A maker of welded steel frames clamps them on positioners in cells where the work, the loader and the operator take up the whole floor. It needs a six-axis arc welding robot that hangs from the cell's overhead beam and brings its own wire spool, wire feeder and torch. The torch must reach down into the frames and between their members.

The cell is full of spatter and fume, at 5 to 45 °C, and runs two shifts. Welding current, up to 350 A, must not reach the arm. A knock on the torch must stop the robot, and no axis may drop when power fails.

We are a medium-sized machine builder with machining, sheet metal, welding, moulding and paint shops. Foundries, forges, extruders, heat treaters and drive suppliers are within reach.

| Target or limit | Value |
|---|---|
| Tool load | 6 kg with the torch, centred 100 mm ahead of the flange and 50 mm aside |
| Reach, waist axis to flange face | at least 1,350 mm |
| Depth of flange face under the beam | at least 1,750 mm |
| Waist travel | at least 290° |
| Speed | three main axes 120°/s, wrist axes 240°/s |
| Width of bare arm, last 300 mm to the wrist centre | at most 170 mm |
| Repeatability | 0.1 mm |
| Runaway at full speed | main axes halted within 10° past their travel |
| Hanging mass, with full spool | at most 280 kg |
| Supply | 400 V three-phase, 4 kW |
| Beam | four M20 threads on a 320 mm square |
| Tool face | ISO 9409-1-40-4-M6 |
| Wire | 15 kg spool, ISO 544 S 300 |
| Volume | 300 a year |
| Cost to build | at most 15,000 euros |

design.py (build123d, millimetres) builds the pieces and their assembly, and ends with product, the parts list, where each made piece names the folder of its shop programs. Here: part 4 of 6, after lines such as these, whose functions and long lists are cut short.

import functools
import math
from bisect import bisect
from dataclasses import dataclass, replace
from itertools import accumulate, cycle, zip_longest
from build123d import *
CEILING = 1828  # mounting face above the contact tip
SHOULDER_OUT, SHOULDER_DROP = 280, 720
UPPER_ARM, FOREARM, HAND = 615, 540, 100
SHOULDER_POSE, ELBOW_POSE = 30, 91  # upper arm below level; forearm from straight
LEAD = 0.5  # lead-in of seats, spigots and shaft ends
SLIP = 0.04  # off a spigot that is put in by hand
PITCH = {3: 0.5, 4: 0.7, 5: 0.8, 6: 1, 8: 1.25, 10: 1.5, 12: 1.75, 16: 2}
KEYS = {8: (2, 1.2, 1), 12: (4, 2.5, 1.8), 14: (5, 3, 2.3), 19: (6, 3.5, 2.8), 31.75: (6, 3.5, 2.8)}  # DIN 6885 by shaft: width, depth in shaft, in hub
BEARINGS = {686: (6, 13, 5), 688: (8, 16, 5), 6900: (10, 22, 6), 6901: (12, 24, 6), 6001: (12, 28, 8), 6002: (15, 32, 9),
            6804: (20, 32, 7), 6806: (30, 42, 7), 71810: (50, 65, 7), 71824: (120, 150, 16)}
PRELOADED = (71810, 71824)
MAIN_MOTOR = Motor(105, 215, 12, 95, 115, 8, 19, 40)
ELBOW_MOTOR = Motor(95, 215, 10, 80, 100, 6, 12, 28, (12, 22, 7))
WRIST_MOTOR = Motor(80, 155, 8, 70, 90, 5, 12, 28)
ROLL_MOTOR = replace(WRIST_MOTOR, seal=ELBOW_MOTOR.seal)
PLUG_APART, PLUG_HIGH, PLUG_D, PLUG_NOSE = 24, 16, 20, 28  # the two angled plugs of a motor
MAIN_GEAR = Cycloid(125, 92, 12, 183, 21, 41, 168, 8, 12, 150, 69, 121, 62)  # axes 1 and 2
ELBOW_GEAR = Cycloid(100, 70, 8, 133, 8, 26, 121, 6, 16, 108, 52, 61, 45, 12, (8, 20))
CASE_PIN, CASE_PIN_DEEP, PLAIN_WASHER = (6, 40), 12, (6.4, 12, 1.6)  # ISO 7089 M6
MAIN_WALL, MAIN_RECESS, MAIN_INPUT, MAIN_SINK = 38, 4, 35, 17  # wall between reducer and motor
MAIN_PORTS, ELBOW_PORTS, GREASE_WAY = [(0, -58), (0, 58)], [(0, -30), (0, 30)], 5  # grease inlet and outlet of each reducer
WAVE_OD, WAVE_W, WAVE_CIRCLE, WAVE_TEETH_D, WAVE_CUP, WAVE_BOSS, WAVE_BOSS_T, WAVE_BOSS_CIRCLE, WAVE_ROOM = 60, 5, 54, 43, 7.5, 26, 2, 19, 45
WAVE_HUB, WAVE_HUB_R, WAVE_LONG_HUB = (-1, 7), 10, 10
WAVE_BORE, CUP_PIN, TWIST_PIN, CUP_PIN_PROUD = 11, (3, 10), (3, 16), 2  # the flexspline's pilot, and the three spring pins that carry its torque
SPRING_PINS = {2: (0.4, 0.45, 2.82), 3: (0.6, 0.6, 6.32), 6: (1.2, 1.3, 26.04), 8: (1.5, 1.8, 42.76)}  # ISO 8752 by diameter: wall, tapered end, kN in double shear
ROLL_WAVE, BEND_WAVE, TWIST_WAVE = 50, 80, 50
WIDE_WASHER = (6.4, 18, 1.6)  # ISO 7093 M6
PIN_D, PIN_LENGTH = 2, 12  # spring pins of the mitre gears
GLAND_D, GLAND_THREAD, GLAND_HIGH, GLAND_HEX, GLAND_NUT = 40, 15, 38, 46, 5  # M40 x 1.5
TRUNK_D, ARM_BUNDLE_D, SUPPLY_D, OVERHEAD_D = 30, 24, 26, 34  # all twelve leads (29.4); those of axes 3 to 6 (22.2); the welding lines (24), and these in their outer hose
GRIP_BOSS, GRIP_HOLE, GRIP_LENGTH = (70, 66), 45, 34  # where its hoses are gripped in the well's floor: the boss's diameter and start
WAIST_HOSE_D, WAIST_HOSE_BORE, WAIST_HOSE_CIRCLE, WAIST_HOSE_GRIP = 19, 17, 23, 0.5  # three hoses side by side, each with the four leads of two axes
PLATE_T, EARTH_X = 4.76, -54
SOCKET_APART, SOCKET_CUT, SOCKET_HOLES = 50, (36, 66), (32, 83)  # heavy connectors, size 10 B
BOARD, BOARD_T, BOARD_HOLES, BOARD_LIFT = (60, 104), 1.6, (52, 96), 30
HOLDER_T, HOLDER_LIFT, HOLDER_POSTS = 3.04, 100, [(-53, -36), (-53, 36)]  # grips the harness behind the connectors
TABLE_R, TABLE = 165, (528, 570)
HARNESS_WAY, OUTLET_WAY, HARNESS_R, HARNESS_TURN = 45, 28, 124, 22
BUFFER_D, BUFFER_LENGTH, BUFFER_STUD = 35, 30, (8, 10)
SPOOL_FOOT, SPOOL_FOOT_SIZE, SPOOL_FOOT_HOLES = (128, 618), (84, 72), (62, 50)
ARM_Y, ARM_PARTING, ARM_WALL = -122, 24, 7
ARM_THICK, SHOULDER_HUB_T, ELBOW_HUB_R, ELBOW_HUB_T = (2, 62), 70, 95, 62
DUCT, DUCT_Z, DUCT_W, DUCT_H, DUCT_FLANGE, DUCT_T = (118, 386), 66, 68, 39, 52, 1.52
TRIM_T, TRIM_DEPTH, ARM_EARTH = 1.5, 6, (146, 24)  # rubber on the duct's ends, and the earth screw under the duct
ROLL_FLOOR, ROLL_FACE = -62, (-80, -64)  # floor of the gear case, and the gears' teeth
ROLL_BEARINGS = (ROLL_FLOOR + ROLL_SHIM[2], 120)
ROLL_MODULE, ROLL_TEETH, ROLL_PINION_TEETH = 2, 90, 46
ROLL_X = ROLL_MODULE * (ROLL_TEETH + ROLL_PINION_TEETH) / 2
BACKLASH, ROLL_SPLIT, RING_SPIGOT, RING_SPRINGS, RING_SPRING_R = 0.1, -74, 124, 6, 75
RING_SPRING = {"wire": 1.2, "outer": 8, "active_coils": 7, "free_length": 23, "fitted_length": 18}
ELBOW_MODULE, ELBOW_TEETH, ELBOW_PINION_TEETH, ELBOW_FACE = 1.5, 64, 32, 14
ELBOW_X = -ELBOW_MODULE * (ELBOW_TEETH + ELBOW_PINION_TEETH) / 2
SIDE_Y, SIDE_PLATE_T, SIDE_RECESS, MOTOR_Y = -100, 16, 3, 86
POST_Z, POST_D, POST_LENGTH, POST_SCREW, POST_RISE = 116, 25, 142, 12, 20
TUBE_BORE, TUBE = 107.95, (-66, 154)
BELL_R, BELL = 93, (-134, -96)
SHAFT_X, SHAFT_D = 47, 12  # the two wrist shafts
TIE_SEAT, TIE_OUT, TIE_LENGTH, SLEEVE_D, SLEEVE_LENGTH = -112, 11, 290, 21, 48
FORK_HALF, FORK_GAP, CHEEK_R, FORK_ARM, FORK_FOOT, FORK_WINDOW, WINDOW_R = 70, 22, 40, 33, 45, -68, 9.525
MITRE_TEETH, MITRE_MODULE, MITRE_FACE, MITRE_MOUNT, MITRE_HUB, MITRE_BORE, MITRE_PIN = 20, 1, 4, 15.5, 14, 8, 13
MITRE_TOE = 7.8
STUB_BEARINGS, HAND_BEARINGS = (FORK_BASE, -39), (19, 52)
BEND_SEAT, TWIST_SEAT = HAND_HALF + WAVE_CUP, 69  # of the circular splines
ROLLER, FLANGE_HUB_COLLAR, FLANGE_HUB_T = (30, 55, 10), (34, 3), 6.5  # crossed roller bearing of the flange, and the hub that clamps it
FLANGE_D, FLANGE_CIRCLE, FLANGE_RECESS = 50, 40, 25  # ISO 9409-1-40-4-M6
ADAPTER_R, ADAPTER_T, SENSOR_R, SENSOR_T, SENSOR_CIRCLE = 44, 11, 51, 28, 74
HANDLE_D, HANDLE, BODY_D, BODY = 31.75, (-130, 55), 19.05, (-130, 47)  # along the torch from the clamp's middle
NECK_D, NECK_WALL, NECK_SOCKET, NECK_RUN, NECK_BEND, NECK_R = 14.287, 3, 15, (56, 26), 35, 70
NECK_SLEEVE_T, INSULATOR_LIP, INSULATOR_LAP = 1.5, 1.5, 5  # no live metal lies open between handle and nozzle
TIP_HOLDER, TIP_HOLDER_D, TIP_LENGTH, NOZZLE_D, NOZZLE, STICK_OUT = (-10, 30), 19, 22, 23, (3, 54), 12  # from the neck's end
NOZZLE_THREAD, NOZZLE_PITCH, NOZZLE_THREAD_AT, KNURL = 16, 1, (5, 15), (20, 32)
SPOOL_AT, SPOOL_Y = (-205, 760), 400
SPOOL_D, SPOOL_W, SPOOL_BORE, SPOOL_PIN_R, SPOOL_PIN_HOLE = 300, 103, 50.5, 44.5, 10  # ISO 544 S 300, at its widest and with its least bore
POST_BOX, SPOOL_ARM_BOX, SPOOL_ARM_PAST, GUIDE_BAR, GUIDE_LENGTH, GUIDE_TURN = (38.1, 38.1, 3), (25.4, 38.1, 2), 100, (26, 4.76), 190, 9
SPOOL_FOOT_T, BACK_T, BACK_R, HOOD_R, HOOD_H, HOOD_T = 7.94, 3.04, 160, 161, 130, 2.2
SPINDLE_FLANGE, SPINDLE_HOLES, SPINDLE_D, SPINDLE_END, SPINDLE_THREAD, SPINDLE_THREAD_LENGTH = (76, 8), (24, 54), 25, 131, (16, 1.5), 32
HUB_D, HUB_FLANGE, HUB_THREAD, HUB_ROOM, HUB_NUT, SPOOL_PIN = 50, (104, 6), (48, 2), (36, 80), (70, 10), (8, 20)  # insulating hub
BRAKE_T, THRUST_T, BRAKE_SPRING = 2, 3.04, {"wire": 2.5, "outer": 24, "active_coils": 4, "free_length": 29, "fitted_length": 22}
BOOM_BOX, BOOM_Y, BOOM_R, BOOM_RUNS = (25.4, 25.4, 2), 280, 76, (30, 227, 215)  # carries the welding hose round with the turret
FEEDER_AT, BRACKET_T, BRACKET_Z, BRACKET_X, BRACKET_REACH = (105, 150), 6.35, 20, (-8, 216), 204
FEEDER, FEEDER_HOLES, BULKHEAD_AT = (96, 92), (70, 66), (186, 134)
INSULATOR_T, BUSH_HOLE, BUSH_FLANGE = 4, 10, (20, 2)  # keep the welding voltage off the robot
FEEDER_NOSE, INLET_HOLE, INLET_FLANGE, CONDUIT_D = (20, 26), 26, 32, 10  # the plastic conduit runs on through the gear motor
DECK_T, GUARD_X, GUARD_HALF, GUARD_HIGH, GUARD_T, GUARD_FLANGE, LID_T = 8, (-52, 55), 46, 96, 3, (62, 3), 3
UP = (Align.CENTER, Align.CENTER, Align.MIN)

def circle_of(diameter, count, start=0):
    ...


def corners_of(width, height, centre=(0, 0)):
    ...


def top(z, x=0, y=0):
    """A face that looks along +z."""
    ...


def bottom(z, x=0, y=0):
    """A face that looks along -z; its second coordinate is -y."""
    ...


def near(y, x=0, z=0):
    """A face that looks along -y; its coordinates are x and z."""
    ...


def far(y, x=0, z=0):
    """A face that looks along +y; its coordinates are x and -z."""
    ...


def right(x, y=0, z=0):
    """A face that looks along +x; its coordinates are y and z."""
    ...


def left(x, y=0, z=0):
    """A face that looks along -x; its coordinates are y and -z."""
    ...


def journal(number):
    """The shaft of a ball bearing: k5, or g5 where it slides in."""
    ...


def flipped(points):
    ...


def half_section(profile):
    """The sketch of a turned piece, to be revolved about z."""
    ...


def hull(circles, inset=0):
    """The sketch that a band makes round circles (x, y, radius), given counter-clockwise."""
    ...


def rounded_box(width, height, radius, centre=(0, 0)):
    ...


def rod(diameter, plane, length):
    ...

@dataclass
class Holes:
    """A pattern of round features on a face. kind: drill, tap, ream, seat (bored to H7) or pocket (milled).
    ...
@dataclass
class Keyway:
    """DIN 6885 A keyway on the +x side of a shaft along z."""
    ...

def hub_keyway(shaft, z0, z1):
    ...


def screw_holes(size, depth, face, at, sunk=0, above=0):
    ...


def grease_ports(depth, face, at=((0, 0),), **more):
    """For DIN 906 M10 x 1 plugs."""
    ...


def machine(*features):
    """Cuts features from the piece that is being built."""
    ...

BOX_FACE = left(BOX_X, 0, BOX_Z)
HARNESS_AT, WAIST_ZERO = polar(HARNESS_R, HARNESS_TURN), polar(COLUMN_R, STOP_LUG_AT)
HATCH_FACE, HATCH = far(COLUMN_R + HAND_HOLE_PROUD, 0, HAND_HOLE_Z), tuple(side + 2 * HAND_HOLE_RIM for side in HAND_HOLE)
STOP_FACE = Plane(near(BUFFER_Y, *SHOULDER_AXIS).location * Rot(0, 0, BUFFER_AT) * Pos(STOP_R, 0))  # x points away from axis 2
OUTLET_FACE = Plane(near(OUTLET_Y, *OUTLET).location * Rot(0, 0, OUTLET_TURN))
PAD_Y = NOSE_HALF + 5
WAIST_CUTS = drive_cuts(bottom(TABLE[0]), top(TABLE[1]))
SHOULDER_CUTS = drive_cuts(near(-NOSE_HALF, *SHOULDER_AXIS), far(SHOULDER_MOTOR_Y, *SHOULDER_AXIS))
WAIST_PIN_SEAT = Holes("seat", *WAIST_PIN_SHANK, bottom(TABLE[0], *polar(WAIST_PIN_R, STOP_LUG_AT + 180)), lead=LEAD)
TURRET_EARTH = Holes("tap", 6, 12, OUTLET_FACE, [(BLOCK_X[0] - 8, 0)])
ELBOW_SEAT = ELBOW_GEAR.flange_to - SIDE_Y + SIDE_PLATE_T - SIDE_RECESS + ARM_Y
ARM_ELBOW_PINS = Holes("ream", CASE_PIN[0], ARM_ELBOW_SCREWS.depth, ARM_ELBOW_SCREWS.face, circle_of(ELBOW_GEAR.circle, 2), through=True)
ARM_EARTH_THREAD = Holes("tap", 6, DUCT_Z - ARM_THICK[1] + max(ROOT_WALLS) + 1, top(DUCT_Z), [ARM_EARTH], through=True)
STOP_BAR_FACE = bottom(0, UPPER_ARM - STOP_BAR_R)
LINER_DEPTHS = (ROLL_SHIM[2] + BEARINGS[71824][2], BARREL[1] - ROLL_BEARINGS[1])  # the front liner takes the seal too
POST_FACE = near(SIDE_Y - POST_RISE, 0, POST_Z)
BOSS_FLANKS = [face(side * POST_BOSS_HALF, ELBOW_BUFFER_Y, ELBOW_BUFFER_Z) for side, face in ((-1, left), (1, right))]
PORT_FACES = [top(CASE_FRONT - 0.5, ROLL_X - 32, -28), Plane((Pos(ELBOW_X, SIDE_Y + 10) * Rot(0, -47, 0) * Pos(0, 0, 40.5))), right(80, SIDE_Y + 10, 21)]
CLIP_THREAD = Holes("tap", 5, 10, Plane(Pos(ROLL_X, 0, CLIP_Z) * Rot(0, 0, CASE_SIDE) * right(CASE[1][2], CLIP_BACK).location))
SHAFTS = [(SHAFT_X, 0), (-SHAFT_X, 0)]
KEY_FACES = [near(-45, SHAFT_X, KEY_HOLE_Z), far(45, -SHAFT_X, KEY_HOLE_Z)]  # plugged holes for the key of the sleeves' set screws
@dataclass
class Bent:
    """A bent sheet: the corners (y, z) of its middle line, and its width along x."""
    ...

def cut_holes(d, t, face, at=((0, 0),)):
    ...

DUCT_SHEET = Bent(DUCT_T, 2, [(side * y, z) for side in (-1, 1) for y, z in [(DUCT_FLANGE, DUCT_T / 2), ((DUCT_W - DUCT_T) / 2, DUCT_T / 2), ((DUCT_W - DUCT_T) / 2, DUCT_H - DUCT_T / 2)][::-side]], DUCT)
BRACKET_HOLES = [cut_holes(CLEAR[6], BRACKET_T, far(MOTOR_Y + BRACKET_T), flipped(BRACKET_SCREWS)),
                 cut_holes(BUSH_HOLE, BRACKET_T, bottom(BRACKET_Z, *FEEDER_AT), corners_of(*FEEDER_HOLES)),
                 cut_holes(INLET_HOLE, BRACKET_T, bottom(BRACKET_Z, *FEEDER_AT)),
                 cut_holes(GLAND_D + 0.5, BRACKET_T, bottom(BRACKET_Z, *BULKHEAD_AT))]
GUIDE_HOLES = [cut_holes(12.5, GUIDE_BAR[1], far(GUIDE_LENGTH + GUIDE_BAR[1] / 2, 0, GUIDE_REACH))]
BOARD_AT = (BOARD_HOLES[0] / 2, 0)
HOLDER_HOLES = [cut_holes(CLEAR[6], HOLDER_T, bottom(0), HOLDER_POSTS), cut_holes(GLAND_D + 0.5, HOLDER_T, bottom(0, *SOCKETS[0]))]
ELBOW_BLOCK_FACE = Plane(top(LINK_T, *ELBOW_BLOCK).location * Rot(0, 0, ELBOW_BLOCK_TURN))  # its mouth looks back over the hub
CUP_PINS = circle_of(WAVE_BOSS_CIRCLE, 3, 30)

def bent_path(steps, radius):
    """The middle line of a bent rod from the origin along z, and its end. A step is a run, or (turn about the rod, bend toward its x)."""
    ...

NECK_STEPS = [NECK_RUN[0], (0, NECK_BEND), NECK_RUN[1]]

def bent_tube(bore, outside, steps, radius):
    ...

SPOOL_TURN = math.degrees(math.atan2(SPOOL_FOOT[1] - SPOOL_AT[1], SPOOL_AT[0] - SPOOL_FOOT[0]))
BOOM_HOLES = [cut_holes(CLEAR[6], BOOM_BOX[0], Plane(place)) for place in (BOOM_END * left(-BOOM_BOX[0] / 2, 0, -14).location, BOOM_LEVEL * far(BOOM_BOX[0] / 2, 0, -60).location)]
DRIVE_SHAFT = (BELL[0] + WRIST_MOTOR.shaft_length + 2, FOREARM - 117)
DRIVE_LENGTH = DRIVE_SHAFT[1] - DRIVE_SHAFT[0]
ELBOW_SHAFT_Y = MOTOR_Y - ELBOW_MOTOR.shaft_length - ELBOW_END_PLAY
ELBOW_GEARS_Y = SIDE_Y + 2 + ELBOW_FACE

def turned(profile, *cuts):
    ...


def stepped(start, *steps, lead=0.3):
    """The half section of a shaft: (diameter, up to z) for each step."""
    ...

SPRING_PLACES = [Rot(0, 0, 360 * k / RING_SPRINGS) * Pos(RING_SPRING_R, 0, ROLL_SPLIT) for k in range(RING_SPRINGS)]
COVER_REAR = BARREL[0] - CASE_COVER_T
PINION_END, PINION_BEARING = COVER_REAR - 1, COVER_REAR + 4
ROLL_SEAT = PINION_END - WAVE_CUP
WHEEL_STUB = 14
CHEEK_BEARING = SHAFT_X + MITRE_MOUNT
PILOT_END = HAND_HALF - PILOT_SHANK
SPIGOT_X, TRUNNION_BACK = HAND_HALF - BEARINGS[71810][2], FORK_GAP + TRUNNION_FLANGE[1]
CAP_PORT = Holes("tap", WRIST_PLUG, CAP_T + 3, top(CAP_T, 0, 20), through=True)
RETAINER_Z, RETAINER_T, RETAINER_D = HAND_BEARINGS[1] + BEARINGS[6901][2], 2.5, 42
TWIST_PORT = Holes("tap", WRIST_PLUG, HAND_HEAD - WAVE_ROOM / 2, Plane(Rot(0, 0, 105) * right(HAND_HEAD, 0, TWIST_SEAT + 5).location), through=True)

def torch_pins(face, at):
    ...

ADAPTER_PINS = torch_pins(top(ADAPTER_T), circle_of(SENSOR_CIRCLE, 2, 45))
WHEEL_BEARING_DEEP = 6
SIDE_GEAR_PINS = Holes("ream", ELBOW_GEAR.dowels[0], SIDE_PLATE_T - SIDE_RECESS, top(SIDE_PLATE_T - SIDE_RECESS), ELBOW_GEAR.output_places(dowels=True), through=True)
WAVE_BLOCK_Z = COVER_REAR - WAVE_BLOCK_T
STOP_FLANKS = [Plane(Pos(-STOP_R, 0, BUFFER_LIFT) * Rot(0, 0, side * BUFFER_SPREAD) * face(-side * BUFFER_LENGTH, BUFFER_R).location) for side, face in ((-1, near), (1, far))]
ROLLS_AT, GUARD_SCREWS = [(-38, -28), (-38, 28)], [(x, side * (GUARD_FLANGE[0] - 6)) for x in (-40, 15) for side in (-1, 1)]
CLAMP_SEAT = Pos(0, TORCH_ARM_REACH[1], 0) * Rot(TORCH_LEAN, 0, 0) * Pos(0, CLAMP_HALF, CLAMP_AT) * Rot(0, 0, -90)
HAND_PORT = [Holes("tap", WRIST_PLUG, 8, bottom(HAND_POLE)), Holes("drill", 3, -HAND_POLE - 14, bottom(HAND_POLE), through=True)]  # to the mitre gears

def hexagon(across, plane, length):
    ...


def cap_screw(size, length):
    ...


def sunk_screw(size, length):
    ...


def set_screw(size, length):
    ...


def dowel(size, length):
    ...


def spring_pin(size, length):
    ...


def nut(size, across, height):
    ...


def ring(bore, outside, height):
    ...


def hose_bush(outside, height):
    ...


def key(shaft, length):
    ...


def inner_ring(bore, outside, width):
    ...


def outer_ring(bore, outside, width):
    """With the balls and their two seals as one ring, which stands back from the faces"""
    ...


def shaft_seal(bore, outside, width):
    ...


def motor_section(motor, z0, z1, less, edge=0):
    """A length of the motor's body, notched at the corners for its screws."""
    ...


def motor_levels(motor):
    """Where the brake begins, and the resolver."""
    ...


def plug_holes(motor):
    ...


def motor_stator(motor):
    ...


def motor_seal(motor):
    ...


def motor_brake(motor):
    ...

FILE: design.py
def motor_resolver(motor):
    resolver = motor_levels(motor)[1]
    with BuildPart() as cap:
        add(motor_section(motor, -motor.length, resolver, 3, 1.5))
        add(rod(32, bottom(resolver), 17), mode=Mode.SUBTRACT)
    return cap.part


def shaft_end(motor):
    """The main motors' shafts are tapped for the end screw of the input gear."""
    return [Holes("tap", 6, 16, top(motor.shaft_length), through=True)][:motor is MAIN_MOTOR]


def motor_rotor(motor):
    """Shaft with its key, magnet drum, brake disc and resolver rotor."""
    brake, resolver = motor_levels(motor)
    with BuildPart() as rotor:
        revolve(half_section(stepped(resolver - 15, (31, resolver - 3), (motor.shaft, brake - 8), (0.62 * motor.side, brake - 4), (motor.shaft, brake + 11),
                                     (motor.side / 2, -motor.flange - 11), (motor.shaft, motor.shaft_length))), Axis.Z)
        add(Keyway(motor.shaft, motor.shaft_length - 12, 20).place() * key(motor.shaft, 20))
        machine(*shaft_end(motor))
    return rotor.part


def make_motor_plug():
    """Angled plug; its nose looks along +y."""
    with BuildPart() as plug:
        revolve(half_section(stepped(-7, (16, 0), (PLUG_D - 1, PLUG_HIGH))), Axis.Z)
        add(far(-PLUG_D / 2 - 1, 0, PLUG_HIGH).location * turned(stepped(0, (PLUG_D, PLUG_NOSE - 4), (PLUG_D + 1.5, PLUG_NOSE + 5), (13, PLUG_NOSE + PLUG_D / 2 + 1), lead=2)))
    return plug.part


def gear_case_holes(gear):
    at = circle_of(gear.circle, gear.count, 180 / gear.count)
    return screw_holes(gear.screw, gear.flange_to - gear.flange_from, bottom(gear.flange_from), at) if gear is MAIN_GEAR else Holes("tap", gear.screw, gear.flange_to - gear.flange_from, top(gear.flange_to), at, through=True)


def gear_output_holes(gear):
    return Holes("tap", gear.output_screw, 22 if gear is MAIN_GEAR else 18, bottom(0), flipped(gear.output_places()), through=True)


ELBOW_GEAR_PORTS = grease_ports(10, top(ELBOW_GEAR.length), ELBOW_PORTS, through=True)
ELBOW_CASE_PINS = Holes("ream", CASE_PIN[0], CASE_PIN_DEEP, top(ELBOW_GEAR.flange_to), ARM_ELBOW_PINS.at)
ELBOW_OUTPUT_PINS = Holes("ream", ELBOW_GEAR.dowels[0], ELBOW_GEAR.dowels[1] / 2, bottom(0), flipped(SIDE_GEAR_PINS.at))
INPUT_SCREW = screw_holes(6, MAIN_GEAR.length, top(MAIN_GEAR.length - 11), [(0, 0)], sunk=7)
STUB_THREAD = Holes("tap", 6, 14, bottom(SIDE_Y - SIDE_PLATE_T + SIDE_RECESS - ELBOW_GEARS_Y), through=True)
O_RING_CORD = 2


def cycloid_case(gear):
    """Pin ring, flange, back cover and the outer races of the two main bearings as one"""
    front, outer, inner = min(gear.flange_from, 10), gear.output / 2 + 0.5, gear.output / 2 - 7.5
    with BuildPart() as case:
        lip = [(gear.body / 2, front), (gear.body / 2, gear.flange_from)] if front < gear.flange_from else []
        revolve(half_section([(outer, front), *lip, (gear.flange / 2, gear.flange_from, 1), (gear.flange / 2, gear.flange_to, 1), (gear.body / 2, gear.flange_to), (gear.body / 2, gear.length, 1),
                              (0, gear.length), (0, gear.length - 10), (inner, gear.length - 10), (inner, 24.5), (outer, 24.5)]), Axis.Z)
        machine(gear_case_holes(gear), *([ELBOW_GEAR_PORTS, ELBOW_CASE_PINS] if gear is ELBOW_GEAR else []))
    return case.part


def cycloid_output(gear, shaft):
    """Carrier, cranks and cycloid discs as one, with a groove for its O-ring; the elbow's has a land for its input's inner bearing"""
    r, end, groove = gear.output / 2, gear.length - 10.5, gear.o_ring / 2
    land = [(shaft / 2 + SLIP / 2, end), (shaft / 2 + SLIP / 2, end - 10), (shaft / 2 + 0.5, end - 11)] if gear is ELBOW_GEAR else [(shaft / 2 + 0.5, end)]
    with BuildPart() as carrier:
        revolve(half_section([(shaft / 2 + 0.5, 0), (groove, 0), (groove, 0.8 * O_RING_CORD), (groove + 2.8, 0.8 * O_RING_CORD), (groove + 2.8, 0), (r, 0, LEAD), (r, 24), (r - 8, 24), (r - 8, end), *land]), Axis.Z)
        machine(gear_output_holes(gear), cut_holes(GREASE_WAY, 24, bottom(0), MAIN_PORTS) if gear is MAIN_GEAR else ELBOW_OUTPUT_PINS)
    return carrier.part


def o_ring(gear):
    with BuildPart() as piece:
        Torus((gear.o_ring + O_RING_CORD) / 2, O_RING_CORD / 2)
    return piece.part


def make_main_input():
    """Input gear of a main reducer: keyed on the motor's shaft, and drawn onto its end by a screw."""
    with BuildPart() as gear:
        revolve(half_section(stepped(8 - MAIN_WALL, (MAIN_INPUT, MAIN_GEAR.length - 11), lead=1)), Axis.Z)
        add([rod(MAIN_MOTOR.shaft, top(-MAIN_WALL), MAIN_MOTOR.shaft_length), hub_keyway(MAIN_MOTOR.shaft, -MAIN_WALL, MAIN_MOTOR.shaft_length - MAIN_WALL)], mode=Mode.SUBTRACT)
        machine(INPUT_SCREW)
    return gear.part


def make_elbow_input():
    start = STUB_THREAD.face.origin.Z
    with BuildPart() as shaft:
        revolve(half_section(stepped(start + 0.3, (WHEEL_STUB, start + ELBOW_FACE), (journal(6804), ELBOW_GEAR.length - 11))), Axis.Z)
        add(Keyway(WHEEL_STUB, start + ELBOW_FACE / 2, 12).place() * key(WHEEL_STUB, 12))
        machine(STUB_THREAD)
    return shaft.part


SPLINE_SCREWS = screw_holes(3, WAVE_W, top(WAVE_W), circle_of(WAVE_CIRCLE, 6))
CUP_SCREWS = screw_holes(3, WAVE_BOSS_T, top(WAVE_BOSS_T - WAVE_CUP), circle_of(WAVE_BOSS_CIRCLE, 6))
CUP_DOWELS = cut_holes(CUP_PIN[0], WAVE_BOSS_T, CUP_SCREWS.face, CUP_PINS)


def make_circular_spline():
    """The fine teeth are smooth faces"""
    return turned([(WAVE_TEETH_D / 2 + 0.1, 0), (WAVE_OD / 2, 0, 0.4), (WAVE_OD / 2, WAVE_W, 0.4), (WAVE_TEETH_D / 2 + 0.1, WAVE_W)], SPLINE_SCREWS)


def make_flexspline():
    r, low, hub = WAVE_TEETH_D / 2 - 0.1, -WAVE_CUP, WAVE_BOSS / 2
    return turned([(WAVE_BORE / 2, low), (hub, low), (hub, low + 0.7), (r, low + 0.7, 1.2), (r, WAVE_W), (r - 0.7, WAVE_W), (r - 0.7, low + 1.3, 1), (hub, low + 1.3), (hub, low + WAVE_BOSS_T), (WAVE_BORE / 2, low + WAVE_BOSS_T)], CUP_SCREWS, CUP_DOWELS)


HUB_SCREWS = [Holes("tap", 3, 5, face(side * WAVE_HUB_R, 0, WAVE_LONG_HUB - 2.5), through=True) for face, side in ((far, 1), (left, -1))]


def wave_generator(bore, end=WAVE_HUB[1], *screws):
    r, hub = WAVE_TEETH_D / 2 - 1, WAVE_HUB_R
    with BuildPart() as plug:
        revolve(half_section([(bore / 2, WAVE_HUB[0]), (hub, WAVE_HUB[0]), (hub, 0), (r, 0), (r, WAVE_W), (r - 1.5, WAVE_W), (r - 1.5, 3.5), (r - 4.5, 3.5), (r - 4.5, WAVE_W), (hub, WAVE_W), (hub, end), (bore / 2, end)]), Axis.Z)
        add(hub_keyway(bore, WAVE_HUB[0], end), mode=Mode.SUBTRACT)
        machine(*screws)
    return plug.part


def make_mitre_gear():
    """Straight bevel gear of 45 degrees; the cone's apex is the origin, and a tooth lies on +x."""
    pitch, slope = MITRE_MODULE * MITRE_TEETH / 2, math.sqrt(0.5)
    cone = pitch / slope
    toe, base = 1 - MITRE_FACE / cone, cone * math.cos(math.radians(20))
    heel = lambda h, f=1: (f * (pitch + h * slope), f * (pitch - h * slope))
    involute = lambda r: math.tan(math.acos(min(base / r, 1))) - math.acos(min(base / r, 1))
    gap = lambda h: (cone + h) * ((math.pi * MITRE_MODULE + 0.2) / (4 * cone) - involute(cone) + involute(cone + h))
    heights = [MITRE_MODULE * h for h in (-1.25, -0.5, 0.2, 1.15)]
    outline = lambda f: Wire.make_polygon([(heel(h, f)[0], side * f * gap(h), heel(h, f)[1]) for side in (-1, 1) for h in heights[::side]])
    with BuildPart() as gear:
        revolve(half_section([(MITRE_BORE / 2, MITRE_TOE), (6.3, MITRE_TOE), heel(-0.8, toe), heel(MITRE_MODULE, toe), heel(MITRE_MODULE), heel(-1.7), (MITRE_HUB / 2, heel(-1.7)[1]), (MITRE_HUB / 2, MITRE_MOUNT - 0.5),
                              (5, MITRE_MOUNT - 0.5), (5, MITRE_MOUNT), (MITRE_BORE / 2, MITRE_MOUNT)]), Axis.Z)
        space = Solid.make_loft([outline(0.6), outline(1.1)], ruled=True)
        add([Rot(0, 0, 360 * (k + 0.5) / MITRE_TEETH) * space for k in range(MITRE_TEETH)], mode=Mode.SUBTRACT)
        add(rod(PIN_D, right(-MITRE_HUB, 0, MITRE_PIN), 2 * MITRE_HUB), mode=Mode.SUBTRACT)
    return gear.part


SOCKET_SCREWS = screw_holes(4, 4, top(4), corners_of(*SOCKET_HOLES))


def make_heavy_connector():
    """Panel housing with its insert, hood and cable gland."""
    with BuildPart() as connector:
        for (width, length), z0, z1 in (((43, 93), 0, 4), ((43, 73), 4, 26), ((41, 71), 26, 78), ((34, 64), -14, 0)):
            extrude(top(z0) * hull(rounded_box(width, length, 4)), z1 - z0, dir=(0, 0, 1))
        chamfer(connector.edges().group_by(Axis.Z)[-1], 3)
        add([hexagon(30, top(78), 8), rod(26, top(86), 14)])
        machine(SOCKET_SCREWS)
    return connector.part


def standoff(size, across, length):
    with BuildPart() as piece:
        Cylinder(0.59 * across, length, align=UP)
        chamfer(piece.edges().filter_by(GeomType.CIRCLE), 0.08 * across)
        with BuildSketch():
            RegularPolygon(across / 2, 6, major_radius=False, rotation=30)
        extrude(amount=length, mode=Mode.INTERSECT)
        add([rod(size, top(0), size + 6), rod(size, bottom(length), size + 6)], mode=Mode.SUBTRACT)
    return piece.part


def make_cable_gland():
    """Body, seal and dome nut as one"""
    with BuildPart() as gland:
        revolve(half_section(stepped(-GLAND_THREAD, (GLAND_D, 8), (GLAND_HEX - 1.5, GLAND_HIGH - 5), (GLAND_D - 3, GLAND_HIGH), lead=0.7)), Axis.Z)
        add([hexagon(GLAND_HEX, top(0), 7.4), hexagon(GLAND_HEX, top(8.4), 15)])
        Hole(TRUNK_D / 2 + 0.5)
    return gland.part


def make_earth_terminal():
    with BuildPart() as terminal:
        with BuildSketch():
            Circle(6)
            Rectangle(11, 3.4, align=(Align.MIN, Align.CENTER))
            Circle(3.2, mode=Mode.SUBTRACT)
        extrude(amount=0.8)
        add(right(10.2, 0, 2).location * ring(2.4, 4, 4.8))
    return terminal.part


CLIP_T = 1.8


def clip_middle(d):
    """From the screw of a clip for that diameter to what it holds."""
    return -d / 2 - 9, 0, d / 2 + 2.3


def cable_clip(d, width, size):
    """Band and rubber as one"""
    with BuildPart() as clip:
        with BuildSketch():
            with Locations((size + 1, 0)):
                RectangleRounded(size + 3 - clip_middle(d)[0], width - 0.2, 4, align=(Align.MAX, Align.CENTER))
            Circle(size / 2 + 0.2, mode=Mode.SUBTRACT)
        extrude(amount=CLIP_T)
        add(Pos(*clip_middle(d)) * near(width / 2).location * ring(d, d + 4.4, width))
    return clip.part


def make_edge_trim():
    """Rubber channel over the three edges of one end of the duct."""
    side, roof = (DUCT_W - DUCT_T) / 2, DUCT_H - DUCT_T / 2
    corners = [(-side, 5), (-side, roof), (side, roof), (side, 5)]
    with BuildPart() as trim:
        add(Bent(DUCT_T + 2 * TRIM_T, DUCT_SHEET.radius - TRIM_T, corners, (-TRIM_T, TRIM_DEPTH)).solid())
        add(Bent(DUCT_T, DUCT_SHEET.radius, corners, (0, TRIM_DEPTH)).solid(), mode=Mode.SUBTRACT)
    return trim.part


def make_neck_sleeve():
    """It stretches over the tip holder, once that is brazed on."""
    return bent_tube(NECK_D + 0.1, NECK_D + 2 * NECK_SLEEVE_T, [NECK_RUN[0] - NECK_SOCKET, NECK_STEPS[1], NECK_RUN[1] + TIP_HOLDER[0]], NECK_R)


SENSOR_SCREWS = screw_holes(5, SENSOR_T, top(SENSOR_T), circle_of(SENSOR_CIRCLE, 4), sunk=10)
SENSOR_THREADS = Holes("tap", 6, 12, top(SENSOR_T), circle_of(FLANGE_CIRCLE, 4, 45), through=True)
SENSOR_DOWELS = torch_pins(top(SENSOR_T), circle_of(FLANGE_CIRCLE, 2))


def make_crash_sensor():
    return turned([(0, 0), (SENSOR_R, 0, 2), (SENSOR_R, 16), (SENSOR_R - 3, 17), (SENSOR_R - 3, 20), (SENSOR_R - 1, 21), (SENSOR_R - 1, SENSOR_T, 3), (0, SENSOR_T)], SENSOR_SCREWS, SENSOR_THREADS,
                  SENSOR_DOWELS, torch_pins(bottom(0), flipped(ADAPTER_PINS.at)))


def make_contact_tip():
    return turned([(0.6, -6), (3, -6), (3, 0), (4, 0), (4, TIP_LENGTH - 7), (2.2, TIP_LENGTH), (0.6, TIP_LENGTH)])


def make_gas_nozzle():
    r, (start, end), (first, last) = NOZZLE_THREAD / 2, NOZZLE, NOZZLE_THREAD_AT
    return turned([(r + 0.2, start), (NOZZLE_D / 2, start, 0.3), (NOZZLE_D / 2, end - 18), (9, end), (7.5, end), (7.5, end - 3), (10.25, end - 22), (10.25, last), (r, last), (r, first), (r + 0.2, first)])


TAIL_STEPS, TAIL_R = [8, (-60, 55), 14], 60


def make_torch_tail():
    """The bright elbow in which the hose bundle ends; it screws into the torch body."""
    with BuildPart() as tail:
        with BuildSketch():
            Circle(12)
            Circle(4, mode=Mode.SUBTRACT)
        sweep(path=bent_path(TAIL_STEPS, TAIL_R)[0])
        add(Pos(0, 0, -12) * ring(8, 12, 12))
    return tail.part


FEEDER_THREADS = Holes("tap", 6, 14, bottom(0), corners_of(*FEEDER_HOLES), through=True)
FEEDER_DECK, FEEDER_OUT = 95, 190
ROLLS_SCREWS = cut_holes(BUSH_HOLE, 6, top(FEEDER_DECK + 6), ROLLS_AT)
ROLLS_THREADS = Holes("tap", 6, 14, top(FEEDER_DECK), ROLLS_SCREWS.at, through=True)


def make_feeder_gearmotor():
    with BuildPart() as feeder:
        extrude(hull(rounded_box(*FEEDER, 8)), FEEDER_DECK, dir=(0, 0, 1))
        add([rod(66, far(FEEDER[1] / 2, -8, FEEDER_DECK / 2), 95), rod(44, far(FEEDER[1] / 2, -8, FEEDER_DECK / 2), 112), rod(FEEDER_NOSE[0], bottom(0), FEEDER_NOSE[1])])
        add(rod(CONDUIT_D + 0.2, bottom(FEEDER_DECK), FEEDER_DECK + FEEDER_NOSE[1]), mode=Mode.SUBTRACT)
        machine(FEEDER_THREADS, ROLLS_THREADS)
    return feeder.part


def make_feeder_rolls():
    """Drive plate with four rolls, two pressure screws and the torch socket."""
    with BuildPart() as drive:
        extrude(top(FEEDER_DECK, -17) * hull(rounded_box(20, FEEDER[1] - 6, 4)), FEEDER_OUT - FEEDER_DECK - 20, dir=(0, 0, 1))
        add([rod(30, right(-7, y, z), 16) for y in (-16, 16) for z in (FEEDER_DECK + 20, FEEDER_DECK + 53)])
        add([rod(14, right(-7, -35, z), 58) for z in (FEEDER_DECK + 14, FEEDER_DECK + 60)])
        add(rod(36, top(FEEDER_OUT - 24), 24))
        extrude(top(FEEDER_DECK, -36) * hull(rounded_box(24, 76, 3)), 6, dir=(0, 0, 1))
        machine(ROLLS_SCREWS)
    return drive.part


def make_spool():
    """15 kg of wire between two flanges."""
    r, hole = SPOOL_D / 2, SPOOL_BORE / 2
    return turned([(hole, 0), (r, 0), (r, 5), (r - 16, 5), (r - 16, SPOOL_W - 5), (r, SPOOL_W - 5), (r, SPOOL_W), (hole, SPOOL_W)], cut_holes(SPOOL_PIN_HOLE, 25, bottom(0, SPOOL_PIN_R)))


def make_star_knob():
    with BuildPart() as knob:
        with BuildSketch(top(17)) as star:
            Circle(25)
            with PolarLocations(28, 7):
                Circle(7.5, mode=Mode.SUBTRACT)
            fillet(star.vertices(), 3)
        extrude(amount=17)
        with Locations((0, 0, -11)):
            Sphere(45, mode=Mode.INTERSECT)
        fillet(knob.faces().sort_by(Axis.Z)[-1].edges(), 1.5)
        Cylinder(9, 17, align=UP)
        Cylinder(5.5, 19, align=UP, mode=Mode.SUBTRACT)
    return knob.part


def make_thumb_screw():
    return turned(stepped(-10, (4, 0), (16, 3.5)))


def make_knob_stud():
    return turned([(0, -20), (4, -20, 0.8), (4, 0), (5.5, 0), (5.5, 19), (0, 19)])


def make_conduit_coupling():
    with BuildPart() as coupling:
        revolve(half_section(stepped(-16, (12, 0), (16, 40), (12, 52))), Axis.Z)
        add(hexagon(19, top(0), 10))
        Hole(4.5)
    return coupling.part


# ---------------------------------------------------------------- Where everything stands

def at(frame, plane, turn=0):
    return frame * plane.location * Rot(0, 0, turn)


def within(frames, holes, lift=0):
    return [frame * place for frame in (frames if isinstance(frames, list) else [frames]) for place in holes.places(lift)]


def slots_in_line(frames, holes, lift):
    """Places of spring pins round an axis, each with its slot in the line of the load."""
    return [place * Rot(0, 0, math.degrees(math.atan2(y, x))) for place, (x, y) in zip(within(frames, holes, lift), cycle(holes.at))]


HANG = Pos(0, 0, CEILING) * Rot(0, 180, 0)
SHOULDER = HANG * Pos(SHOULDER_OUT, 0, SHOULDER_DROP) * Rot(0, -SHOULDER_POSE, 0)
ARM = at(SHOULDER, near(ARM_Y))
ELBOW = SHOULDER * Pos(UPPER_ARM, 0, 0) * Rot(0, 90 - ELBOW_POSE, 0)
WRIST = ELBOW * Pos(0, 0, FOREARM)
TOOL = WRIST * Pos(0, 0, HAND)

MAIN_OUTPUTS = [at(HANG, cuts[0].face.offset(-MAIN_RECESS)) for cuts in (WAIST_CUTS, SHOULDER_CUTS)]
MAIN_CASES = [MAIN_OUTPUTS[0], ARM * Pos(0, 0, -MAIN_GEAR.flange_to)]
MAIN_MOTORS = [at(output, top(-MAIN_WALL), turn) for output, turn in zip(MAIN_OUTPUTS, (-90, 90))]
MAIN_INPUTS = [motor * Pos(0, 0, MAIN_WALL) for motor in MAIN_MOTORS]
WAIST_TUBE, BASE_GRIP = (at(HANG, top(z, *HARNESS_AT), HARNESS_TURN) for z in (TABLE[0], GRIP_BOSS[1]))
HATCH_PLACE = at(HANG, HATCH_FACE)
SHOULDER_STOP, WAIST_STOP = at(HANG, STOP_FACE), at(HANG, WAIST_PIN_SEAT.face)
BUFFERS = [at(SHOULDER_STOP, flank) for flank in STOP_FLANKS] + [at(ELBOW, flank) for flank in BOSS_FLANKS]
PLATE = at(HANG, BOX_FACE)
HOLDER, EARTH = PLATE * Pos(0, 0, -HOLDER_LIFT - HOLDER_T), at(PLATE, bottom(0, EARTH_X), 90)
JUNCTION = at(PLATE, bottom(-BOARD_LIFT, *BOARD_AT))

SIDE_PLATE = at(ELBOW, near(SIDE_Y))
ELBOW_OUTPUT = SIDE_PLATE * Pos(0, 0, SIDE_PLATE_T - SIDE_RECESS)
ELBOW_CASE = ARM * Pos(UPPER_ARM, 0, ELBOW_SEAT - ELBOW_GEAR.flange_to)
MOTOR_3, ROTOR_3 = (at(ELBOW, near(MOTOR_Y, ELBOW_X), turn) for turn in (-90, 180 / ELBOW_PINION_TEETH))
SHAFT_3, PINION_3 = ROTOR_3 * Pos(0, 0, MOTOR_Y - ELBOW_SHAFT_Y), ROTOR_3 * Pos(0, 0, MOTOR_Y - ELBOW_GEARS_Y)
WHEEL_3 = at(ELBOW, near(ELBOW_GEARS_Y))
POST = at(ELBOW, POST_FACE)
LINK = SIDE_PLATE * Pos(0, 0, POST_RISE + POST_LENGTH)
FITTINGS = [at(HANG, OUTLET_FACE), at(LINK, ELBOW_BLOCK_FACE)]
ELBOW_STOP = at(ARM, STOP_BAR_FACE)
DUCT_PLACE, COVER_PLACE = ARM * Pos(0, 0, DUCT_Z), ARM * Pos(UPPER_ARM, 0, ELBOW_HUB_T)
STRAP_ENDS = [within(HANG, TURRET_EARTH)[0] * Rot(0, 0, 90), within(ARM, ARM_EARTH_THREAD)[0] * Rot(0, 0, 180)]

CASE_COVER, CLIP = ELBOW * Pos(0, 0, COVER_REAR), at(ELBOW, CLIP_THREAD.face)
LINERS = {"Rear liner-1": at(ELBOW, bottom(ROLL_FLOOR + LINER_DEPTHS[0])), "Front liner-1": at(ELBOW, top(ROLL_BEARINGS[1]))}
PINION_4 = at(ELBOW, top(0, ROLL_X), (180 - math.degrees(BACKLASH / ROLL_MODULE)) / ROLL_PINION_TEETH)
RING_PLACE = ELBOW * Rot(0, 0, math.degrees(2 * BACKLASH / ROLL_MODULE) / ROLL_TEETH)
RING_SPRING_PLACES = [at(ELBOW * place, far(-RING_SPRING["fitted_length"] / 2)) for place in SPRING_PLACES]
MOTOR_4 = at(ELBOW, top(WAVE_BLOCK_Z, ROLL_X))
WRIST_MOTORS = [at(ELBOW, top(BELL[0], x), turn) for (x, _), turn in zip(SHAFTS, (0, 180))]
WRIST_ROTORS = [motor * Rot(0, 0, 180) for motor in WRIST_MOTORS]
DRIVES = [rotor * Pos(0, 0, DRIVE_SHAFT[0] - BELL[0]) for rotor in WRIST_ROTORS]
MOTOR_SLEEVES = [rotor * Pos(0, 0, 4) for rotor in (ROTOR_3, *WRIST_ROTORS)]
SLEEVES = [drive * Pos(0, 0, DRIVE_LENGTH + 1 - SLEEVE_LENGTH / 2) for drive in DRIVES]

HALVES = [WRIST, WRIST * Rot(0, 0, 180)]
CAPS, TRUNNIONS = ([at(half, right(x)) for half in HALVES] for x in (FORK_HALF, 0))
STUBS = [at(WRIST, bottom(0, x), turn) for (x, _), turn in zip(SHAFTS, (180, 0))]
BEND, CROSS = (at(WRIST, face, 180 / MITRE_TEETH) for face in (right(0), left(0)))
MITRES = [*STUBS, BEND * Pos(0, 0, SHAFT_X), CROSS * Pos(0, 0, SHAFT_X), CROSS, WRIST]
MITRE_BODIES = ["motor 5", "motor 6", "bend shaft", "cross shaft", "cross shaft", "hand shaft"]
SPLINES = [at(ELBOW, bottom(ROLL_SEAT, ROLL_X)), at(WRIST, right(BEND_SEAT)), at(WRIST, bottom(TWIST_SEAT))]
CUPS = [at(PINION_4, bottom(ROLL_SEAT)), *SPLINES[1:]]
RETAINER_PLACE = WRIST * Pos(0, 0, RETAINER_Z)

SENSOR = TOOL * Pos(0, 0, ADAPTER_T)
TORCH_ARM = at(SENSOR, top(SENSOR_T), 90)
TORCH = TORCH_ARM * CLAMP_SEAT
NECK = TORCH * Pos(0, 0, BODY[1] - NECK_SOCKET)
NECK_END = NECK * bent_path(NECK_STEPS, NECK_R)[1]
TAIL = at(TORCH, bottom(BODY[0]))
ARC = NECK_END * Pos(0, 0, TIP_HOLDER[1] + TIP_LENGTH + STICK_OUT)
FEEDER_PLACE = at(ELBOW, top(BRACKET_Z + BRACKET_T + INSULATOR_T, *FEEDER_AT))
ROLLS_PLACE, GUARD = (FEEDER_PLACE * Pos(0, 0, z + DECK_T) for z in (0, FEEDER_DECK))
LID = at(GUARD, right(GUARD_X[1]))
BUSHES = within(ELBOW, BRACKET_HOLES[1]) + within(ROLLS_PLACE, ROLLS_SCREWS)
GLANDS = [at(HOLDER, HOLDER_HOLES[1].face), at(ELBOW, BRACKET_HOLES[3].face)]

FOOT_PLACE = at(HANG, far(PAD_Y, *SPOOL_FOOT))

BACK = at(HANG, far(SPOOL_Y, *SPOOL_AT), SPOOL_TURN)
SPINDLE_PLACE = BACK * Pos(0, 0, BACK_T)
SPRING_PLACE, KNOB_PLACE = (SPINDLE_PLACE * Pos(0, 0, z) for z in (HUB_ROOM[1] + THRUST_T, SPINDLE_END + HOOD_T))
POST_PLACE = at(FOOT_PLACE, top(SPOOL_FOOT_T), SPOOL_TURN)
BOOM = at(POST_PLACE, far(POST_BOX[1] / 2, 0, BOOM_Y - PAD_Y - SPOOL_FOOT_T), 180)
BOOM_CLIPS = [at(BOOM, holes.face, turn) for holes, turn in zip(BOOM_HOLES, (-90, 90))]
GUIDE = at(BACK, top(-SPOOL_ARM_BOX[0] - GUIDE_BAR[1], SPOOL_ARM_PAST), GUIDE_TURN)
COUPLING = at(GUIDE, GUIDE_HOLES[0].face)

# Ball bearings: place, the body and piece of the inner ring, the body and piece of the outer ring
SEATS = {
    71824: [(ELBOW * Pos(0, 0, z), "forearm", "Roll tube-1", "elbow", liner) for z, liner in zip(ROLL_BEARINGS, LINERS)],
    6001: [(SIDE_PLATE * Pos(ELBOW_X, 0, 0), "motor 3", "Elbow shaft-1", "elbow", "Elbow plate-1")],
    6804: [(SIDE_PLATE * Pos(0, 0, WHEEL_BEARING_DEEP - BEARINGS[6804][2]), "elbow wheel", "Elbow reducer input-1", "elbow", "Elbow plate-1")],
    6002: [(PINION_4 * Pos(0, 0, ROLL_FLOOR), "roll pinion", "Roll pinion-1", "elbow", "Elbow housing-1")],
    6806: [(PINION_4 * Pos(0, 0, PINION_BEARING), "roll pinion", "Roll pinion-1", "elbow", "Gear cover-1")],
    6901: [*((at(ELBOW, top(TUBE[1] + 0.5, x)), f"motor {5 + k}", f"Drive shaft-{k + 1}", "forearm", "Forearm-1") for k, (x, _) in enumerate(SHAFTS)),
           *((stub * Pos(0, 0, -z - BEARINGS[6901][2]), f"motor {5 + k}", f"Mitre stub-{k + 1}", "forearm", f"Fork half-{k + 1}") for k, stub in enumerate(STUBS) for z in STUB_BEARINGS),
           *((WRIST * Pos(0, 0, z), "hand shaft", "Hand shaft-1", "hand", "Hand-1") for z in HAND_BEARINGS)],
    71810: [(at(half, right(SPIGOT_X)), "forearm", f"Trunnion-{k + 1}", "hand", "Hand-1") for k, half in enumerate(HALVES)],
    6900: [(CROSS * Pos(0, 0, MITRE_MOUNT), "cross shaft", "Cross shaft-1", "hand", "Hand-1")],
    686: [(BEND * Pos(0, 0, PILOT_END - BEARINGS[686][2]), "bend shaft", "Bend shaft-1", "hand", "Hand-1")],
    688: [(BEND * Pos(0, 0, CHEEK_BEARING), "bend shaft", "Bend shaft-1", "forearm", "Cheek cap-1"), (CROSS * Pos(0, 0, CHEEK_BEARING), "cross shaft", "Cross shaft-1", "forearm", "Cheek cap-2")],
}
THIN_BEARINGS = {6806: (2.9, 26), 71810: (7, 52), 71824: (37, 540)}  # kN, grams

# ---------------------------------------------------------------- Parts list

IRON, CAST_ALLOY, ALLOY, MILD, GEAR_STEEL, SHAFT_STEEL = "cast iron", "aluminium A356", "aluminium 6061-T6", "mild steel S235", "alloy steel 42CrMo4", "steel C45"
ACETAL = "acetal (POM)"
RED, BLACK, BRIGHT, GREY = "#b8200e paint", "#141416 paint", "aluminium", "#6b6560 paint"
PIECES, BODIES, PLACES = {}, {"ground": []}, {}


def made(material, finish):
    return {"material": material, "finish": finish}


def bought(name, material, finish, grams, *threads):
    return {"bought": name, "material": material, "finish": finish, "grams": grams, **({"threads": [t for group in threads for t in group]} if threads else {})}


def thread(d, start, end, male=False, pitch=None):
    return [{"male": male, "d": d, "pitch": pitch or PITCH[d], "from": list(start), "to": list(end)}]


def along_z(size, ends, male=False):
    return thread(size[0], *((0, 0, z) for z in ends), male, size[1])


def tapped(holes, pitch=None):
    return [t for mouth, end in zip(holes.places(), holes.places(-holes.depth)) for t in thread(holes.d, mouth.position, end.position, pitch=pitch or holes.pitch)]


def copies(name, piece, entry, bodies, places):
    """Enters a piece in the parts list and gives its placed copies. bodies: one for all copies, or one for each equal share of them."""
    PIECES[name] = entry if "bought" in entry else {"folder": name.lower().replace(" ", "_"), **entry}
    bodies, places = [bodies] if isinstance(bodies, str) else bodies, places if isinstance(places, list) else [places]
    for k, place in enumerate(places):
        BODIES.setdefault(bodies[k * len(bodies) // len(places)], []).append(f"{name}-{k + 1}")
        PLACES[f"{name}-{k + 1}"] = place
    return [place * piece for place in places]


def screws(name, size, length, bodies, places, **more):
    """Class 12.9, set with thread locker; in aluminium they are tightened as 8.8"""
    return copies(name, cap_screw(size, length), {"bought": f"ISO4762 M{size}x{length}", "finish": "blackened steel", **more}, bodies, places)


def sunk_screws(name, size, length, bodies, places):
    return copies(name, sunk_screw(size, length), {"bought": f"ISO10642 M{size}x{length}"}, bodies, places)


def set_screws(name, size, length, bodies, places, **more):
    return copies(name, set_screw(size, length), {"bought": f"ISO4026 M{size}x{length}", **more}, bodies, places)


def wide_washers(name, body, places):
    return copies(name, ring(*WIDE_WASHER), bought("large or penny washer ISO7093 M6, 18 x 1.6, zinc steel", MILD, "zinc steel", 2.8), body, places)


def standoffs(name, size, across, length, grams, places):
    threads = thread(size, (0, 0, 0), (0, 0, size + 6)) + thread(size, (0, 0, length), (0, 0, length - size - 6))
    return copies(name, standoff(size, across, length), bought(f"hexagon standoff M{size} x {length}, female-female, {across} across flats, brass", "brass C360", "brass", grams, threads), "ground", places)


def sleeves(name, kind, sizes, grams, body, place, finish="black rubber"):
    return copies(name, ring(*sizes), bought("{} {} x {} x {}".format(kind, *sizes), "rubber", finish, grams), body, place)


def hose_bushes(name, outside, height, grams, body, place):
    entry = bought(f"split rubber cable bush {outside} x {height}, with three holes of {WAIST_HOSE_D - WAIST_HOSE_GRIP}", "rubber", "black rubber", grams)
    return copies(name, hose_bush(outside, height), entry, body, place)


def clips(name, d, width, size, grams, body, place):
    return copies(name, cable_clip(d, width, size), bought(f"rubber-lined cable clip {d} x {width}, for an M{size} screw", MILD, "zinc steel", grams), body, place)


def gland_nut(name, body, gland, wall):
    return copies(name, nut(GLAND_D, GLAND_HEX, GLAND_NUT), bought(f"gland locknut M{GLAND_D} x 1.5, brass", "brass C360", "nickel", 24, thread(GLAND_D, (0, 0, 0), (0, 0, GLAND_NUT), pitch=1.5)), body, at(gland, bottom(-wall)))


def pins(name, size, length, bodies, places):
    """Ground to m6, and so tight in their reamed holes; drawn at the nominal size"""
    return copies(name, dowel(size, length), {"bought": f"ISO2338 {size}x{length}"}, bodies, places)


def spring_pins(name, size, length, bodies, places, **more):
    """Drawn as they sit, squeezed to their holes."""
    pin = spring_pin(size, length)
    entry = bought(f"slotted spring pin ISO 8752 {size} x {length}, heavy duty, {SPRING_PINS[size][2]} kN", "spring steel", "steel", round(0.00785 * pin.volume, 2))
    return copies(name, pin, {**entry, **more}, bodies, places)


def keys(name, shaft, length, bodies, places):
    width = KEYS[shaft][0]
    return copies(name, key(shaft, length), bought(f"parallel key DIN6885 A {width} x {width} x {length}, steel C45", SHAFT_STEEL, "steel", round(0.0075 * width * width * length, 1)), bodies, places)


def rings(number, side):
    sizes, inner = BEARINGS[number], side == "inner"
    entry = {"bought": f"BEARING {number}"}
    if number in THIN_BEARINGS:
        rating, grams = THIN_BEARINGS[number]
        kind = "angular contact 25 degrees, sealed" if number in PRELOADED else "radial"
        entry = bought("thin section bearing {} x {} x {}, {}, {} kN".format(*sizes, kind, rating), "bearing steel 100Cr6", "steel", round(grams * (0.35 if inner else 0.65)))
    return copies(f"Bearing {number} {side}", (inner_ring if inner else outer_ring)(*sizes), entry, [row[1 if inner else 3] for row in SEATS[number]], [row[0] for row in SEATS[number]])


def seals(name, sizes, grams, bodies, places):
    return copies(name, shaft_seal(*sizes), bought("rotary shaft seal {} x {} x {}, type A, nbr".format(*sizes), "rubber", "black rubber", grams), bodies, places)


MOTORS = {"Main": (MAIN_MOTOR, "AC servo motor 2 kW, 400 V, 6.4 N m, 3000 rpm, with 24 V brake, resolver and thermal protector", 7400),
          "Elbow": (ELBOW_MOTOR, "AC servo motor 1 kW, 400 V, 3.2 N m, 3000 rpm, with shaft seal, 24 V brake, resolver and thermal protector", 5600),
          "Roll": (ROLL_MOTOR, "AC servo motor 400 W, 400 V, 0.85 N m, 4500 rpm, with shaft seal, 24 V brake, resolver and thermal protector, bare end cap", 2500),
          "Wrist": (WRIST_MOTOR, "AC servo motor 400 W, 400 V, 0.85 N m, 4500 rpm, with 24 V brake, resolver and thermal protector", 2500)}
MOTOR_PARTS = {"stator": (motor_stator, 0.56), "brake": (motor_brake, 0.16), "resolver": (motor_resolver, 0.06), "rotor": (motor_rotor, 0.22), "seal": (motor_seal, 0.001)}


def motor_parts(size, part, bodies, places):
    (motor, name, grams), (make, share) = MOTORS[size], MOTOR_PARTS[part]
    finish = BRIGHT if (size, part) == ("Roll", "resolver") else {"rotor": "steel", "seal": "black rubber"}.get(part, BLACK)
    threads = {"brake": [tapped(plug_holes(motor), 1.5)], "rotor": [tapped(holes) for holes in shaft_end(motor)]}
    entry = bought(name, {"rotor": SHAFT_STEEL, "stator": SHAFT_STEEL, "seal": "rubber"}.get(part, ALLOY), finish, round(grams * share), *threads.get(part, []))
    return copies(f"{size} motor {part}", make(motor), entry, bodies, places)


MAIN_REDUCER = f"cycloidal reducer size 60, {MAIN_GEAR.ratio}:1, 600 N m rated, 1500 N m peak, grease-packed, with its main bearings"
ELBOW_REDUCER = f"cycloidal reducer size 25, {ELBOW_GEAR.ratio}:1, 245 N m rated, 600 N m peak, grease-packed, with its main bearings and the inner bearing of its input"
WAVE_TORQUES = {50: (11, 23), 80: (15, 29)}  # rated and peak, by ratio
ROLL_SET, BEND_SET, TWIST_SET = ("strain wave set size 17, flat type, {}:1, {} N m rated, {} N m peak, {} mm bore".format(ratio, *WAVE_TORQUES[ratio], bore)
                                 for ratio, bore in ((ROLL_WAVE, SHAFT_D), (BEND_WAVE, MITRE_BORE), (TWIST_WAVE, MITRE_BORE)))
ROLLER_NAME = "crossed roller bearing {} x {} x {}, split outer ring, 8.36 kN".format(*ROLLER)
MOTOR_PLACES = [(MAIN_MOTOR, place) for place in MAIN_MOTORS] + [(ELBOW_MOTOR, MOTOR_3)] + [(WRIST_MOTOR, place) for place in (MOTOR_4, *WRIST_MOTORS)]
MOTOR_BODIES = ["turret", "turret", "elbow", "elbow", "forearm", "forearm"]
PLUGS = [plug * Rot(0, 0, 180 * (k < 4)) for k, (motor, place) in enumerate(MOTOR_PLACES) for plug in within(place, plug_holes(motor))]
KNOB_NAME = "star knob 50, M8x20 stud"
BUFFER_NAME = "polyurethane stop buffer {} x {}, 90 Shore A, with one stud M{} x {}".format(BUFFER_D, BUFFER_LENGTH, *BUFFER_STUD)
GREASE_PLUGS = [at(ELBOW, face) for face in PORT_FACES] + within(HANG, WAIST_CUTS[7]) + within(HANG, SHOULDER_CUTS[7]) + within(ELBOW_CASE, ELBOW_GEAR_PORTS)
WRIST_PLUGS = within(CAPS, CAP_PORT) + [at(ELBOW, face) for face in KEY_FACES] + within(WRIST, TWIST_PORT, -0.2) + within(WRIST, HAND_PORT[0])
GLAND_NAME = f"brass cable gland M{GLAND_D} x 1.5 with long thread, cable 22 to 32 mm, IP68"


def steel_unit(name, grams, *threads):
    return bought(name, GEAR_STEEL, "steel", grams, *threads)


# ---------------------------------------------------------------- Joints, cables and the order of assembly

def point(frame, *local):
    return [round(v, 3) for v in (frame * Pos(*local or (0, 0, 0))).position]


def direction(frame, local=(0, 0, 1)):
    return [round(v, 6) for v in ((frame * Pos(*local)).position - frame.position).normalized()]


def hinge(name, on, moves, frame, reach=None, **more):
    reach = [-reach, reach] if isinstance(reach, (int, float)) else reach
    return {"name": name, "type": "hinge", "on": on, "moves": moves, "at": point(frame), "axis": direction(frame), **({"range": reach} if reach else {}), **more}


def couple(follows, drive, ratio, follower, driver, **more):
    return {"follows": follows, "drive": drive, "ratio": ratio, "between": [follower, driver], **more}


def drive(joint, size, k, rated, peak, speed, **more):
    return {"joint": joint, "by": [f"{size} motor stator-{k}", f"{size} motor rotor-{k}"], "rated": rated, "peak": peak, "speed": speed, "brake": True, **more}


def spring(name, body, sizes):
    return {"copy": name, "from": [body, point(PLACES[name])], "to": [body, point(PLACES[name], 0, 0, sizes["fitted_length"])]}


def nth(name, k=0, count=1):
    """The k-th set of so many copies."""
    return [f"{name}-{k * count + i + 1}" for i in range(count)]


def every(name):
    return [copy for copy in PLACES if copy.rsplit("-", 1)[0] == name]


OUT, IN = (0, 0, 1), (0, 0, -1)


def put(names, way=OUT, travel=60, frame=None):
    """A step. way: where the copies come from, in the frame of the first of them."""
    names = every(names) if isinstance(names, str) else names
    return {"put": names, "from": direction(frame or PLACES[names[0]], way), "travel": travel}


def each(names, way=OUT, travel=60):
    """A step for each copy."""
    return [put([name], way, travel) for name in (every(names) if isinstance(names, str) else names)]


def swung_in(screw, lift, aside):
    """A screw that is brought over its hole from the side."""
    place = PLACES[screw]
    return {"put": [screw], "path": [[round(v, 3) for v in (place * Pos(*move)).position - place.position] for move in ((0, 0, lift), aside)]}


def first(name, k=0):
    return {"put": nth(name, k)}


def unit(name, steps, frame, way=OUT, travel=60):
    """What is built aside, and the step that puts it in."""
    return [{"group": name, "steps": steps}, put([f"@{name}"], way, travel, frame)]


def bearing(number, k=0):
    return nth(f"Bearing {number} inner", k) + nth(f"Bearing {number} outer", k)


def motor_steps(size, k, axis, *on_shaft):
    """A motor with its plugs and what its shaft carries, put on from behind."""
    motor, place = MOTOR_PLACES[axis - 1]
    whole = {"put": [copy for part in MOTOR_PARTS for copy in nth(f"{size} motor {part}", k) if copy in PLACES]}
    return unit(f"motor {axis}", [whole, *each(nth("Motor plug", axis - 1, 2), travel=20), *on_shaft], place, IN, 110)


def sleeve_steps(k):
    return [put(nth("Motor sleeve", k)), put(nth("Set screw", k), travel=10)]


def mitre_steps(k):
    return [put(nth("Mitre gear", k), IN if k in (0, 1, 4, 5) else OUT, 20), put(nth("Gear pin", k), travel=25)]


def input_steps(k):
    return [put(nth("Main reducer input", k)), put(nth("Input screw", k), travel=90)]


def buffer_steps(*numbers):
    return [put(nth("Buffer stud", k) + nth("Stop buffer", k), travel=20) for k in numbers]
